Home gardeners need hand-powered hedge shears for trimming the year's soft growth on hedges of privet, box or hornbeam. They work two-handed, with or without gloves, in short quick strokes, often for an hour. The blades lie flat on the hedge, so the fingers need room above it, and the hands must not meet when the blades close. The shears must cut right up to the tip.

The tool gets wet, collects sap and spends the winter in an unheated shed. The owner must be able to set how tightly the blades run, and take them apart for cleaning, with bare hands. An ordinary stone must be enough to sharpen them.

A supermarket chain will sell 20,000 pairs a year and wants an ex-works cost of no more than €9. Processes and suppliers are open.

| Target | Limit |
|---|---|
| Length, closed | 570 mm at most |
| Width over the closed handles | 215 mm at most |
| Mass | 1.2 kg at most |
| Cutting edge on each blade | 180 mm at least |
| Opening of the blades | 60° at least |
| Soft green stem, 6 mm, at mid-edge | cut with 100 N on each handle |
| Grip thickness | 25 to 40 mm |
| Room from cutting plane to grip, at mid-hand | 20 mm at least |
| Gap between the closed grips, at mid-hand | 90 mm at least |
| Full squeeze, 250 N on each handle | no lasting bend |
| Straight pull on a handle | 500 N without coming off |
| Closing the empty shears | 5 to 15 N on each handle, so that they neither flap nor tire |

**Design reasoning**

## What the hands put in

Two arms cross on one bolt, with a blade in front and a handle behind. I place the middle of the hand 250 mm from the bolt.

- **Cutting:** the edge runs from 18 to 221 mm, so its middle is 120 mm out. 100 N × 250 / 120 gives 208 N on the stem.
- **Full squeeze:** 250 N × 250 mm = 62.5 N m at the bolt.
- **Jam at the start of the edge:** 250 N × 250 / 18 = 3.5 kN. With the hand's own 250 N, the bolt carries 3.7 kN sideways. On its 64 mm² square that is 58 MPa of shear; class 8.8 yields in shear at about 370 MPa.
- **Closing stop:** about 50 mm behind the bolt it takes 62.5 N m / 50 mm = 1.25 kN.

## Choices that shape the tool

| Question | Chosen | Alternative, and why it loses |
|---|---|---|
| Blade length | 203 mm edge, 510 mm overall | Using all 570 mm allows a 263 mm edge, but mid-edge force falls from 2.1 to 1.7 times the hand's |
| Arm | One forging, blade to tang | Flat 5.5 mm sheet is cheaper to tool, but two flat arms pass over each other and need an added stop |
| Finger room | Handles cranked 12° | 10° leaves only 18 mm under the grip |
| Room between hands | Handles splayed 13.5° each | Parallel handles from the same necks leave 31 mm |
| Blade adjustment | Wing nut | A lock nut needs a spanner |

## A stop that spares the knuckles

Each blade is 5.5 mm thick at the bolt. Behind a slanting shoulder the shank is 13 mm deep and spans both layers, so the two shanks can meet on the centreline. Their heels touch from 46 to 55 mm behind the bolt, on about 53 mm²: 1.25 kN gives 24 MPa on average. Ahead of that flat the heel is cut back, clear of the fillet at the other arm's shoulder.

The outline carries each tip past the centreline, so the tips still cross if the heels are 0.1 mm full. At the other end of travel, the back of each blade meets the other arm's shoulder at 111°.

At the bolt the land is 33 mm wide, less an 11 mm hole. Allowing for its sloping flanks, 62.5 N m gives about 80 MPa there. The arm is narrower at the lap behind it, where the heel's force acts too; that is the harder place, and the check names it.

## Keeping the edges together

Flat blades would rub all over and part where they are worn. Each edge is therefore bowed 0.8 mm toward the other blade, and the inner face falls away behind it by 0.5°. The blades touch at the lands and where the edges cross, with an estimated 10 to 30 N. One pass of the grinding wheel makes both bow and back-off, which saves a bending step and serves the cost aim. The edge is a plain 45° bevel under an 18° facet, so a flat stone sharpens it.

## A nut that stays where it is set

With a round bolt through both arms, every stroke could work the nut loose. Here an 8.05 mm square keys the bolt to the upper arm, and the lower arm turns on a 10.85 mm journal in an 11 mm hole. The toothed washer and the nut travel with the upper arm.

The washer is a 0.6 mm spring dome, 0.9 mm high. Flattened by 0.3 mm it presses with an estimated 400 N. It gives when a fibre gets between the blades, and takes up wear.

## Wood on a rough forging

A forged tang varies by about 0.5 mm either way, too much for a drive fit in wood. I bore the handle 0.8 mm over the tang and bed it in epoxy. The tang is 13.7 mm across, then 10.7 mm. With only 0.4 mm between tang and bore, the fullest would be 0.1 mm too thick and jam; 0.8 mm leaves it 0.3 mm for epoxy and a slight bend. Driving in the cross pin pushes the tang to one side, so it is drawn 0.25 mm off the bore's middle, with 0.15 mm of epoxy where the bed is thinnest. Where it has thinned, 53 mm along, the hand is 111 mm away. The leanest is 10.2 mm across there: 250 N × 111 mm / 104 mm³ = 267 MPa, even if the wood carries nothing. Soft C45 yields at about 300 MPa or more; quenching and tempering the arms lifts this to 430 MPa.

A pressed ferrule hoops the wood where the tang levers hardest. A 3 mm cross pin bears on 9.5 mm of beech: 28.5 mm² × 50 MPa = 1.4 kN, without counting the epoxy.

The grip swells to 33 mm, narrows to 31 mm at the waist and ends in a 35 mm butt.

## Pieces and processes

| Piece | Material | Process, and what it asks of the shape |
|---|---|---|
| Upper and lower arm | C45, nickel plated | Drop forged, quenched and tempered, milled, bored or broached. Blade, land and heel hardened to 50–56 HRC, then ground. Flanks slope 18°, so at least 6° of draft is left after the 12° crank |
| Handle, 2 | Beech, varnished | Bored and turned; stock drill sizes and a centre mark in the butt |
| Ferrule, 2 | DC01, nickel plated | Deep drawn; one wall thickness, opening toward the mouth |
| Pivot bolt | 23MnB4, class 8.8, zinc plated | Cold headed, thread rolled; no undercuts |
| Spring washer | Spring steel, zinc flake | Blanked and dished; teeth wider than the strip is thick |
| Wing nut M8, span 39 mm | Steel | Bought |
| Cross pin 3 × 24, 2 | Spring steel | Bought |

The arms crank opposite ways from their blade faces, so each needs its own dies. I accept that at 20,000 a year, as it avoids bending every arm afterwards. Each shank face also has a shallow dog-leg hollow.

## Putting it together

1. Press the ferrules on the handles.
2. Put epoxy in the bores, push the handles on the tangs, drive in the pins and let the epoxy cure.
3. Grease the journal and head, and push the bolt through the lower arm.
4. Grease the lands and lay the upper arm on the square.
5. Add the washer, hollow side to the blade, then the wing nut.
6. Oil the blades, tighten until they run without side play and a spring balance at mid-hand reads at least 5 N as they close, and check that the tips cross.

## Check against the brief

| Target | Verdict |
|---|---|
| Length | Met: 510 mm |
| Width | Met: 191 mm |
| Mass | Met: about 1.04 kg |
| Edge | Met: 203 mm |
| Opening | Met: 111° |
| 6 mm stem | To be tested; 208 N is available at mid-edge |
| Grip | Met: 29.5 mm behind the ferrule, 31 to 35 mm in the hand |
| Finger room | Met: 25 mm at mid-hand |
| Gap between grips | Met: 107 mm at mid-hand |
| 250 N squeeze | To be tested. The land at the bolt and the tang hold by the sums above; at the heel's front corner I estimate up to 575 MPa locally in the hardened skin, and 330 MPa in the softer core under it, which would leave little or no margin in soft C45. The arms are therefore quenched and tempered before their blades, lands and heels are hardened; the core then yields at 430 MPa or more, at the cost of one more heat treatment |
| 500 N pull | Met by calculation: 1.4 kN on the pin alone |
| Empty stroke | Missed on fresh grease, at an estimated 4 N, until the nut is tightened; otherwise about 7 N. Assembly sets the nut by spring balance to at least 5 N; a trial must still show that the washer gives this short of flat |
| Cutting to the tip | To be tested |
| Adjusting and taking apart by hand | Met: one wing nut; 400 N × 8 mm × 0.2 = 0.64 N m, about 20 N on each wing |
| Sharpening with a stone | Met: one plain bevel |
| Rain, sap and a winter in the shed | To be tested, on varnish, plating and oiled bare steel |
| An hour's work, with or without gloves | To be tried on the first samples |
| €9 | Not costed, and open until forgings, dies and heat treatments are quoted; served by the bought nut and pins, plain C45, and bow and back-off in one pass |

Weak spots still open:

- Away from the crossing point the inner faces stand several tenths of a millimetre apart. Thin leaves need a cutting test; if they fold, the back-off must shrink.
- Inner faces and edges are bare steel and need oil. The buyer must still say whether owners can be asked for that; if not, the arms need a stainless steel.
- A washer screwed quite flat takes a set and presses less afterwards. Nothing prevents that yet, so its dome or steel must change to bear it.

The model that follows shows the washer flattened by 0.3 mm, for the 400 N above, and lets the nut turn 30° further, which flattens it by another 0.1 mm. Whether that brings the empty stroke to 5 N on fresh grease has to be worked out on the first samples; if it doesn't, the washer must be thicker.

design.py (build123d, millimetres) builds the pieces and their assembly, and ends with product, the parts list, where each made piece names the folder of its shop programs. Its other words: bodies: what moves as one, the first standing still; joins: how the copies of a body hold; joints: a tree, each at 0 in the pose drawn; holds_by: the pair that keeps a setting, or hand, or load; lifted: off the floor for this move; flexible: thin and springy; stops: copies that meet at the end of a range; order: each copy with the way it comes from, and how far; show: about six seconds of the product at work; stands: false if it is held, hung or bolted down; comes_out: pulls right out; yearly: how many are made in a year; spec: the ratings, loads, sizes and flows of such a product.

FILE: design.py
"""Hedge shears: two forged arms with beech handles, on a pivot bolt with spring washer and wing nut."""
from math import asin, degrees, radians, sin, tan

from build123d import *


# Blade and pivot land. The bolt is at the origin, the blade points to +x, the land's inner face is z = 0.
LAND_HALF = 16.5
BLADE_T = 5.5
TIP_T = 4.3
BOW = 0.8  # each edge curves toward the other blade, so far at the tip; it presses with 10 to 30 N where they cross
BACK_OFF = 0.5
TIP = (222, -1.2)  # over the centreline, so that the tips still cross when the heels are 0.1 full
BACK_CREST = (162, 18.5)
CURVE_START = -10  # the edge is slightly convex from here
EDGE_START = 18
EDGE_SET_BACK = 1.2  # of the ground edge from the forged outline
EDGE_ANGLE = 45
FACET_ANGLE = 18
FACET_RISE = 0.5  # of the facet over the land's inner face, if it ran on to the cutting edge
GROUND_FROM = -38  # the outer face is ground from here to the tip
RAMP_L, RAMP_R = 7, 10  # a forged slope leads from there up to the shank

# Lap joint and shank, before the crank
FLANK, FLANK_R = 18, 1.5  # draft, and the radius of the shank's edges
STOCK = 1  # of the forging on both faces, shoulder, heel and slanting edge
LAP_X, LAP_ANGLE, LAP_R = -39, 43, 7.5  # the land's slanting edge leaves the centreline here
LAP_GAP = 3  # along x, to the other arm's shoulder
SHOULDER_R = 1.5
HEEL_X, HEEL_R = -53.5, 4
RELIEF_X, RELIEF_Y = -46, -1.5  # the heel falls away from here to the slanting edge, clear of the other arm's shoulder fillet
KNEE_X, KNEE_R = -46, 22  # the shank's outside turns away here
ELBOW_Y, ELBOW_R = -39.5, 7
SHANK_ANGLE = 45
NECK_W, THROAT_R = 17, 4
CRANK_X, CRANK_R = -43, 10
CRANK = 12  # the handles rise toward the nut side
RECESS_PATH = [(-46.5, -9.5), (-52, -11.5), (-69.5, -28), (-74.5, -30.5)]
RECESS_W, RECESS_RAMP = 6.5, 4
RECESS_DEEP, RECESS_SLOPE = 1.4, 40

# Handle, ferrule and tang, measured along the handle from the ferrule's nose
NOSE, SPLAY = (-80.5, -31.5), 13.5
HANDLE_L = 214
FERRULE_D, FERRULE_L, FERRULE_TAPER, FERRULE_R = 28, 20, 3.5, 5
FERRULE_T = 0.8
SLOT_L, SLOT_W, SLOT_R = 14.8, 13.6, 5.5  # in the ferrule, for the tang
SPIGOT_START = 1.5
DRIVE_FIT = 0.1  # on the diameter, of the spigot in the ferrule
GRIP = [(FERRULE_L, 29.5), (45, 33), (108, 32), (184, 34), (198, 35)]  # (place, diameter) at the ends of its arcs
GRIP_RISE = 7  # slope behind the ferrule
BUTT_D, CENTRE_D = 16, 2.5
TANG_STEPS = [(14.5, 45), (11.5, 85)]  # (bore, end of the tang's step in it)
TANG_BED = 0.8  # on the diameter, between tang and bore; epoxy fills it, whether the forging is lean or full
TANG_ASIDE = 0.25  # off the bore's middle, where driving in the pin pushes it; the ferrule's slot allows 0.3
TANG_ROOT, TANG_END_D = -4, 5  # where it leaves the shank, and across its point
TANG_TAPER = 8  # length of the taper after each step
PIN_D, PIN_L, PIN_WALL, PIN_SLOT = 3, 24, 0.6, 0.4  # spring pin ISO 8752, through wood and tang from the far side
PIN_AT, PIN_START, PIN_SPARE = 28, 14.5, 1  # along the handle, from its axis, and the blind hole's room under the pin
BORE_SPARE, DRILL_POINT = 3, 118

# Pivot: thread M8 x 1.25, for a wing nut DIN 315. Bolt, washer and nut go with the upper arm; the lower turns under the head.
BOLT_D, PITCH, BOLT_CHAMFER = 8, 1.25, 0.8
PIVOT_HOLE, JOURNAL_L = 11, 5.2  # in the lower arm
SQUARE_HOLE, HOLE_CORNER_R = 8.2, 0.5  # in the upper arm
PIVOT_PLAY = 0.15  # of journal and square in their holes; the plating leaves 0.1
BOLT_L, THREAD_L = 25, 14.5
HEAD_D, HEAD_H, HEAD_RIM = 20, 4, 1.2
SQUARE_END, SQUARE_R = 9, 1
WASHER_D, DOME_TOP_D, DOME_FOOT_D = 24.5, 14, 20.5
TEETH, NOTCH_W, NOTCH_DEEP = 30, 1.1, 1.4
WASHER_HOLE, WASHER_T, WASHER_RISE, DOME_FOOT_Z, DOME_R = 8.4, 0.6, 0.9, 0.25, 4  # free
WASHER_SQUEEZE = 0.3  # with the lands drawn together; it then presses with about 400 N
NUT_SPAN, NUT_H, NUT_WING, NUT_WING_R = 39, 20, 2.8, 6
NUT_BOSS_D, NUT_NOSE_D, NUT_BOSS_H = 16, 13, 10
NUT_TURN = 23

PIVOT_Z = 95.3
OPENING = 111  # the back of each blade meets the other arm's shoulder
NUT_TIGHT, NUT_OFF = -30, 11 * 360  # the tightest setting, and off the bolt
HAND_FORCE = 250  # newtons on each handle, at full strength

SHANK_T = BLADE_T + STOCK  # to each side of the inner face
SHOULDER_X = LAP_X - LAP_GAP
JOURNAL_D, SQUARE = PIVOT_HOLE - PIVOT_PLAY, SQUARE_HOLE - PIVOT_PLAY
ROCK = degrees(asin(BOW / (TIP[0] - LAP_X)))  # unstrained and closed, the arms touch at their tips and at the rear of their lands
HEAD_Z = -BLADE_T + LAP_X * sin(radians(ROCK))
WASHER_Z = HEAD_Z + 2 * BLADE_T - WASHER_SQUEEZE  # it is drawn free, into the upper arm
BORES = [(bore, end + TANG_TAPER + BORE_SPARE) for bore, end in TANG_STEPS]  # (diameter, depth)
ON_AXIS = (Align.CENTER, Align.CENTER, Align.MIN)

# Construction lines and planes
ON_NECK = Pos(*NOSE) * Rot(Z=180 + SPLAY)  # x runs along the handle
ON_PIN = Pos(PIN_START, 0, PIN_AT) * Rot(Y=90)  # in the handle; z runs out of the pin's hole
LAP_WAY = Vector(1, 0).rotate(Axis.Z, -LAP_ANGLE)
ACROSS_SHOULDER = Plane((SHOULDER_X, 0), x_dir=LAP_WAY.rotate(Axis.Z, 90), z_dir=LAP_WAY)  # x toward the blade, y up
EDGE = TangentArc((CURVE_START, -LAND_HALF), TIP, tangent=(1, 0))  # as forged
PLUNGE = (EDGE_START - CURVE_START) / EDGE.length
ACROSS_EDGE = Plane(EDGE @ PLUNGE, x_dir=EDGE.arc_center - EDGE @ PLUNGE, z_dir=EDGE % PLUNGE)  # x into the blade, y up
EDGE_SWEEP = degrees(EDGE.length / EDGE.radius)
ALONG_BLADE = Plane(ACROSS_EDGE * Pos(EDGE_SET_BACK) * Rot(Z=BACK_OFF) * Rot(Y=-90))  # x toward the tip, y up
BOW_R = TangentArc((0, 0), tuple(ALONG_BLADE.to_local_coords(Vector(*TIP, -BOW)))[:2], tangent=(1, 0)).radius
HEAD_CROWN = TangentArc((0, -HEAD_H), (HEAD_D / 2, -HEAD_RIM), tangent=(1, 0))
DOME = FilletPolyline((0, WASHER_RISE), (DOME_TOP_D / 2, WASHER_RISE), (DOME_FOOT_D / 2, DOME_FOOT_Z), (WASHER_D / 2, 0),
                      radius=DOME_R)  # the washer's underside


def slant(x, y, angle):
    """The point at y on the line that leaves the x axis at x under that angle."""
    return x + y / tan(radians(angle)), y


def crank_axis(way):
    """way is 1 for the upper arm, and -1 for the lower, which lies upside down."""
    return Axis((CRANK_X, 0, way * CRANK_R), (0, way, 0))


def cranked(way):
    """Moves what lies behind the crank to its place."""
    centre = Pos(crank_axis(way).position)
    return centre * Rot(Y=way * CRANK) * centre.inverse()


def arm_outline():
    """Blade, land and shank at the forging's parting."""
    inner, outer = ((ON_NECK * Pos(Y=side * NECK_W / 2)).position for side in (-1, 1))
    heel, knee = slant(HEEL_X, STOCK, SHANK_ANGLE), (KNEE_X, -LAND_HALF)
    throat = Axis(inner, ON_NECK.x_axis.direction).intersect(Axis(heel, Vector(1, 0).rotate(Axis.Z, SHANK_ANGLE)))
    elbow = (slant(KNEE_X, ELBOW_Y + LAND_HALF, SHANK_ANGLE)[0], ELBOW_Y)
    lap, lap_end = (slant(LAP_X - STOCK / sin(radians(LAP_ANGLE)), y, LAP_ANGLE) for y in (STOCK, LAND_HALF))
    with BuildSketch() as outline:
        with BuildLine():
            back = Line((0, LAND_HALF), BACK_CREST)
            TangentArc(BACK_CREST, TIP, tangent=back % 1)
            add(EDGE)
            Polyline(EDGE @ 0, knee, elbow, outer, inner, throat, heel, lap, lap_end, back @ 0)
        make_face()
        for corner, radius in ((knee, KNEE_R), (elbow, ELBOW_R), (throat, THROAT_R), (heel, HEEL_R), (lap, LAP_R - STOCK)):
            fillet(outline.vertices().sort_by_distance(corner)[0], radius)
    return outline.sketch


def tang():
    # round, in two steps that follow the bore, with narrow flats level with the shank's faces
    (root_d, root_end), (thin_d, end) = ((bore - TANG_BED, end) for bore, end in TANG_STEPS)
    with BuildPart() as rod:
        with BuildSketch():
            Polygon((TANG_ROOT, 0), (end + TANG_TAPER + 1, 0), (end + TANG_TAPER, TANG_END_D / 2), (end, thin_d / 2),
                    (root_end + TANG_TAPER, thin_d / 2), (root_end, root_d / 2), (TANG_ROOT, root_d / 2), align=None)
        revolve(axis=Axis.X)
        Box(2 * HANDLE_L, 2 * root_d, 2 * SHANK_T, mode=Mode.INTERSECT)
    return rod.part


def recess():
    """The dog-leg hollow in the shank's face: sloping sides, and a ramp at each end."""
    top, floor = RECESS_W / 2, RECESS_W / 2 - RECESS_DEEP * tan(radians(RECESS_SLOPE))
    with BuildPart() as hollow:
        with BuildLine(Plane.XY.offset(SHANK_T)) as line:
            FilletPolyline(RECESS_PATH, radius=RECESS_W)
        path = line.wire()
        with BuildSketch(Plane(path @ 0, x_dir=(path % 0).rotate(Axis.Z, 90), z_dir=path % 0)):
            Polygon((-top, 0), (-floor, -RECESS_DEEP), (floor, -RECESS_DEEP), (top, 0), align=None)
        sweep()
        for end, inward in ((path @ 0, path % 0), (path @ 1, -(path % 1))):
            with BuildSketch(Plane(end, x_dir=inward, z_dir=inward.rotate(Axis.Z, -90))):
                Polygon((0, 0), (-1, -2 * RECESS_DEEP), (2 * RECESS_RAMP, -2 * RECESS_DEEP), align=None)
            extrude(amount=top + 0.2, both=True, mode=Mode.SUBTRACT)
    return hollow.part


def arm_body(way, stock=0):
    """An arm before its edge, heel and hole are cut; with stock, it is the forging."""
    with BuildPart() as straight:
        extrude(arm_outline(), SHANK_T, dir=(0, 0, 1))
        draft(straight.faces().filter_by(lambda face: abs(face.normal_at().Z) < 0.5), Plane.XY, FLANK)
        fillet([edge for edge in straight.edges().group_by(Axis.Z)[-1] if edge.center().X < CRANK_X], FLANK_R)
        add(recess(), mode=Mode.SUBTRACT)
        mirror(about=Plane.XY)  # the shank's far face is alike
        add(ON_NECK * tang())
        with BuildSketch(ACROSS_SHOULDER) as lap:  # shoulder, and the land's inner face
            root = (stock * (1 + SHANK_T * tan(radians(FLANK))), -stock)
            Polygon(root, (stock, -SHANK_T - stock), (TIP[0], -SHANK_T - stock), (TIP[0], -stock), align=None)
            fillet(lap.vertices().sort_by_distance(root)[0], SHOULDER_R + stock)
        land = extrude(amount=TIP[0], both=True, mode=Mode.PRIVATE)
        add(land.split(ACROSS_EDGE, Keep.BOTTOM), mode=Mode.SUBTRACT)
        with BuildSketch(ALONG_BLADE):  # the blade's inner face, bowed and backed off
            with Locations((0, -stock - BOW_R)):
                Circle(BOW_R)
            Rectangle(TIP[0], 3 * SHANK_T, align=(Align.MIN, Align.CENTER), mode=Mode.INTERSECT)
        extrude(amount=3 * LAND_HALF, both=True, mode=Mode.SUBTRACT)
        with BuildSketch(Plane.XZ) as outer:  # outer face; on the forging it is a raised pad, with a run-out at the ramp's foot
            foot, top = (GROUND_FROM, BLADE_T), 2 * SHANK_T - BLADE_T
            Polygon((GROUND_FROM - 2 * RAMP_L, top), foot, (GROUND_FROM + 2, BLADE_T), (GROUND_FROM + RAMP_L, BLADE_T + stock),
                    (EDGE_START, BLADE_T + stock), (TIP[0], TIP_T - BOW + stock), (TIP[0], top), align=None)
            fillet(outer.vertices().sort_by_distance(foot)[0], RAMP_R)
        extrude(amount=2 * LAND_HALF, both=True, mode=Mode.SUBTRACT)
    front, rear = straight.part.split(Plane.YZ.offset(CRANK_X), Keep.BOTH)
    with BuildPart() as arm:
        add(front)
        loft([front.faces().sort_by(Axis.X)[0].rotate(crank_axis(way), angle) for angle in (0, CRANK / 2, CRANK)])
        add(rear.moved(cranked(way)))
    return arm.part


def sharpened_arm(way):
    edge_top = FACET_RISE / (1 - tan(radians(FACET_ANGLE)) / tan(radians(EDGE_ANGLE)))
    facet_w = (SHANK_T - FACET_RISE) / tan(radians(FACET_ANGLE))
    with BuildPart() as arm:
        add(arm_body(way))
        with BuildSketch(ACROSS_EDGE):  # cutting edge and facet
            with Locations((EDGE_SET_BACK, 0)):
                foot = slant(0, -BOW - STOCK, EDGE_ANGLE)
                Polygon(foot, slant(0, edge_top, EDGE_ANGLE), (facet_w, SHANK_T), (foot[0], SHANK_T), align=None)
        revolve(axis=Axis(EDGE.arc_center, (0, 0, 1)), revolution_arc=EDGE_SWEEP, mode=Mode.SUBTRACT)
        with BuildSketch() as heel:  # closing stop, relief and slanting edge
            corner = slant(LAP_X, RELIEF_Y, LAP_ANGLE)
            Polygon((2 * HEEL_X, 0), (RELIEF_X, 0), corner, slant(LAP_X, 2 * LAND_HALF, LAP_ANGLE), align=None)
            fillet(heel.vertices().sort_by_distance(corner)[0], LAP_R)
        extrude(amount=2 * SHANK_T, both=True, mode=Mode.SUBTRACT)
        with Locations(cranked(way) * ON_NECK * Pos(PIN_AT, 0, SHANK_T)):
            Hole(PIN_D / 2, 3 * SHANK_T)
    return arm.part


def make_upper_arm():
    with BuildPart() as arm:
        add(sharpened_arm(1))
        with BuildSketch():  # keys the bolt
            RectangleRounded(SQUARE_HOLE, SQUARE_HOLE, HOLE_CORNER_R)
        extrude(amount=SHANK_T, mode=Mode.SUBTRACT)
    return arm.part


def make_lower_arm():
    with BuildPart() as arm:
        add(sharpened_arm(-1))
        Hole(PIVOT_HOLE / 2)  # turns on the bolt's journal
    return arm.part


def cup(inside, start, end=FERRULE_L):
    """Half the section of a cone with a round nose, that far inside the ferrule's skin; x is the radius, y the axis."""
    nose, mouth = ((FERRULE_D / 2 - inside - (FERRULE_L - z) * tan(radians(FERRULE_TAPER)), z) for z in (start, end))
    with BuildSketch() as half:
        Polygon((0, start), nose, mouth, (0, end), align=None)
        fillet(half.vertices().sort_by_distance(nose)[0], FERRULE_R - inside)
    return half.sketch


def make_ferrule():
    with BuildPart() as ferrule:
        with BuildSketch(Plane.XZ):
            add(cup(0, 0))
            add(cup(FERRULE_T, FERRULE_T), mode=Mode.SUBTRACT)
        revolve(axis=Axis.Z)
        with BuildSketch():
            RectangleRounded(SLOT_W, SLOT_L, SLOT_R)
        extrude(amount=FERRULE_R, mode=Mode.SUBTRACT)
    return ferrule.part


def spigot():
    return cup(FERRULE_T - DRIVE_FIT / 2, SPIGOT_START)  # the ferrule is pressed on up to the shoulder


def grip_line():
    """Tangent arcs from the ferrule over belly and waist to the butt; x is the radius, y the axis."""
    points = [(d / 2, z) for z, d in GRIP] + [(BUTT_D / 2, HANDLE_L)]
    heading = Vector(0, 1).rotate(Axis.Z, -GRIP_RISE)
    with BuildLine() as line:
        for start, end in zip(points, points[1:]):
            heading = TangentArc(start, end, tangent=heading) % 1
    return line.line


def make_handle():
    with BuildPart() as handle:
        with BuildSketch(Plane.XZ):
            with BuildLine():
                add(grip_line())
                Polyline((BUTT_D / 2, HANDLE_L), (CENTRE_D / 2, HANDLE_L), (0, HANDLE_L - CENTRE_D / 2),
                         (0, FERRULE_L), (GRIP[0][1] / 2, FERRULE_L))
            make_face()
            add(spigot())
            for d, depth in BORES:  # blind, with the drill's point
                Polygon((0, 0), (d / 2, 0), (d / 2, depth), (0, depth + d / 2 / tan(radians(DRILL_POINT / 2))), align=None, mode=Mode.SUBTRACT)
        revolve(axis=Axis.Z)
        with Locations(ON_PIN):
            Hole(PIN_D / 2, PIN_L + PIN_SPARE)
    return handle.part


def make_cross_pin():
    with BuildPart() as pin:
        with BuildSketch():
            Circle(PIN_D / 2)
            Circle(PIN_D / 2 - PIN_WALL, mode=Mode.SUBTRACT)
            Rectangle(PIN_D, PIN_SLOT, align=(Align.MIN, Align.CENTER), mode=Mode.SUBTRACT)
        extrude(amount=-PIN_L)
    return pin.part


def make_pivot_bolt():
    """The head bears on z = 0, the shank points to +z."""
    with BuildPart() as bolt:
        with BuildSketch(Plane.XZ):  # domed head
            with BuildLine():
                add(HEAD_CROWN)
                Polyline(HEAD_CROWN @ 1, (HEAD_D / 2, 0), (0, 0), HEAD_CROWN @ 0)
            make_face()
        revolve(axis=Axis.Z)
        Cylinder(JOURNAL_D / 2, JOURNAL_L, align=ON_AXIS)
        with BuildSketch():  # square
            RectangleRounded(SQUARE, SQUARE, SQUARE_R)
        extrude(amount=SQUARE_END)
        Cylinder(BOLT_D / 2, BOLT_L, align=ON_AXIS)
        chamfer(bolt.edges().sort_by(Axis.Z)[-1], BOLT_CHAMFER)
    return bolt.part


def make_spring_washer():
    with BuildPart() as washer:
        with BuildSketch(Plane.XZ):
            with BuildLine():
                add([DOME, DOME.moved(Pos(Y=WASHER_T))])
                for end in (DOME @ 0, DOME @ 1):
                    Line(end, end + Vector(0, WASHER_T))
            make_face()
        revolve(axis=Axis.Z)
        with BuildSketch():
            Circle(WASHER_HOLE / 2)
            with PolarLocations(WASHER_D / 2, TEETH):
                SlotOverall(2 * NOTCH_DEEP, NOTCH_W)
        extrude(amount=WASHER_RISE + WASHER_T, mode=Mode.SUBTRACT)
    return washer.part


def make_wing_nut():
    with BuildPart() as nut:
        with BuildSketch(Plane.XZ):  # round ears that narrow toward the boss
            with Locations((NUT_SPAN / 2 - NUT_WING_R, NUT_H - NUT_WING_R)):
                Circle(NUT_WING_R)
            with Locations((0.38 * NUT_NOSE_D, NUT_BOSS_H / 2)):
                Circle(0.36 * NUT_BOSS_H)
            make_hull()
        extrude(amount=NUT_WING / 2, both=True)
        fillet(nut.edges().group_by(Axis.Y)[0] + nut.edges().group_by(Axis.Y)[-1], NUT_WING / 4)
        mirror(about=Plane.YZ)
        Cone(NUT_BOSS_D / 2, NUT_NOSE_D / 2, NUT_BOSS_H, align=ON_AXIS)
        Hole(BOLT_D / 2)
    return nut.part


# The shears are held on edge, closed, with the nut toward -y. The bowed arms are drawn unstrained, so their lands stand 0.24 apart at the bolt.
# 110 N of the washer's force close that gap, and spring the edges against each other where they cross, at every opening.
ON_BOLT = Pos(Z=PIVOT_Z) * Rot(X=90)
UPPER, LOWER = (ON_BOLT * Rot(X=flip) * Pos(LAP_X) * Rot(Y=-ROCK) * Pos(-LAP_X) for flip in (0, 180))
SEATS = [arm * cranked(way) * ON_NECK * Rot(Y=90) * Rot(Z=flip) * Pos(X=TANG_ASIDE) for arm, way, flip in ((UPPER, 1, 0), (LOWER, -1, 180))]

if __name__ == "__main__":
    handle, ferrule, pin = make_handle(), make_ferrule(), make_cross_pin()
    assembly = Compound(children=[
        LOWER * make_lower_arm(),  # Lower arm-1
        UPPER * make_upper_arm(),  # Upper arm-1
        *[seat * handle for seat in SEATS],  # Handle
        *[seat * ferrule for seat in SEATS],  # Ferrule
        *[seat * ON_PIN * pin for seat in SEATS],  # Cross pin
        ON_BOLT * Pos(Z=HEAD_Z) * make_pivot_bolt(),  # Pivot bolt-1
        ON_BOLT * Pos(Z=WASHER_Z) * make_spring_washer(),  # Spring washer-1
        ON_BOLT * Pos(Z=WASHER_Z + WASHER_RISE + WASHER_T) * Rot(Z=NUT_TURN) * make_wing_nut(),  # Wing nut-1
    ])

PIVOT, NUT_SIDE, HEAD_SIDE = [0, 0, PIVOT_Z], [0, -1, 0], [0, 1, 0]
UPPER_BUTT, LOWER_BUTT = (seat.z_axis.direction for seat in SEATS)
UPPER_FAR, LOWER_FAR = (seat.x_axis.direction for seat in SEATS)
product = {
    "name": "Hedge shears",
    "yearly": 20000,
    "pieces": {
        "Upper arm": {"folder": "upper_arm", "material": "steel C45", "finish": "nickel"},
        "Lower arm": {"folder": "lower_arm", "material": "steel C45", "finish": "nickel"},
        "Handle": {"folder": "handle", "material": "beech", "finish": "beech"},
        "Ferrule": {"folder": "ferrule", "material": "steel DC01", "finish": "nickel"},
        "Pivot bolt": {"folder": "pivot_bolt", "material": "bolt steel 23MnB4", "finish": "zinc steel",
                       "threads": [{"male": True, "d": BOLT_D, "pitch": PITCH, "from": [0, 0, BOLT_L - THREAD_L], "to": [0, 0, BOLT_L]}]},
        "Spring washer": {"folder": "spring_washer", "material": "spring steel", "flexible": True,
                          "finish": "blackened steel"},  # a black zinc flake coat
        "Wing nut": {"bought": "wing nut M8, German form, span 39, steel", "material": "mild steel", "finish": "zinc steel", "grams": 15.8,
                     "threads": [{"male": False, "d": BOLT_D, "pitch": PITCH, "from": [0, 0, 0], "to": [0, 0, NUT_BOSS_H]}]},
        "Cross pin": {"bought": "slotted spring pin ISO 8752 3 x 24, heavy duty, 6.32 kN", "material": "spring steel",
                      "finish": "oiled spring steel", "grams": 0.8, "flexible": True},
    },
    "bodies": {"lower": ["Lower arm-1", "Handle-2", "Ferrule-2", "Cross pin-2"],
               "upper": ["Upper arm-1", "Handle-1", "Ferrule-1", "Cross pin-1", "Pivot bolt-1", "Spring washer-1"],
               "nut": ["Wing nut-1"]},
    "joins": [["Ferrule-1", "Handle-1", "press"], ["Upper arm-1", "Handle-1", "glue"],
              ["Cross pin-1", "Handle-1", "press"], ["Cross pin-1", "Upper arm-1", "press"],
              ["Ferrule-2", "Handle-2", "press"], ["Lower arm-1", "Handle-2", "glue"],
              ["Cross pin-2", "Handle-2", "press"], ["Cross pin-2", "Lower arm-1", "press"]],
    "joints": [{"name": "open", "type": "hinge", "on": "lower", "moves": "upper", "at": PIVOT, "axis": NUT_SIDE,
                "range": [0, OPENING], "lifted": True, "holds_by": ["Pivot bolt-1", "Lower arm-1"]},  # worked in the hands
               {"name": "tension", "type": "screw", "on": "upper", "moves": "nut", "at": PIVOT, "axis": NUT_SIDE, "pitch": PITCH,
                "range": [NUT_TIGHT, NUT_OFF], "comes_out": True, "holds_by": ["Spring washer-1", "Wing nut-1"]}],  # nothing turns under the nut

    "stops": [{"joint": "open", "at": at, "between": ["Upper arm-1", "Lower arm-1"]} for at in (0, OPENING)],

    "order": [
        {"group": "upper grip", "steps": [{"put": ["Handle-1"]}, {"put": ["Ferrule-1"], "from": -UPPER_BUTT, "travel": 30}]},
        {"group": "lower grip", "steps": [{"put": ["Handle-2"]}, {"put": ["Ferrule-2"], "from": -LOWER_BUTT, "travel": 30}]},
        {"group": "upper half", "steps": [{"put": ["Upper arm-1"]}, {"put": ["@upper grip"], "from": UPPER_BUTT, "travel": 110},
                                          {"put": ["Cross pin-1"], "from": UPPER_FAR, "travel": 30}]},
        {"put": ["Lower arm-1"]},
        {"put": ["@lower grip"], "from": LOWER_BUTT, "travel": 110},
        {"put": ["Cross pin-2"], "from": LOWER_FAR, "travel": 30},
        {"put": ["Pivot bolt-1"], "from": HEAD_SIDE, "travel": 35},
        {"put": ["@upper half"], "from": NUT_SIDE, "travel": 40},
        {"put": ["Spring washer-1"], "from": NUT_SIDE, "travel": 20},
        {"put": ["Wing nut-1"], "from": NUT_SIDE, "travel": 20},
    ],
    "show": [{"move": {"open": angle}, "seconds": seconds} for angle, seconds in ((60, 1.4), (0, 1), (40, 1), (0, 0.8), (40, 1), (0, 0.8))],
    "stands": False,
    "spec": {"size": [510, None, 190], "grams": 1040, "loads": [{"joint": "open", "newtons": HAND_FORCE}]},
}
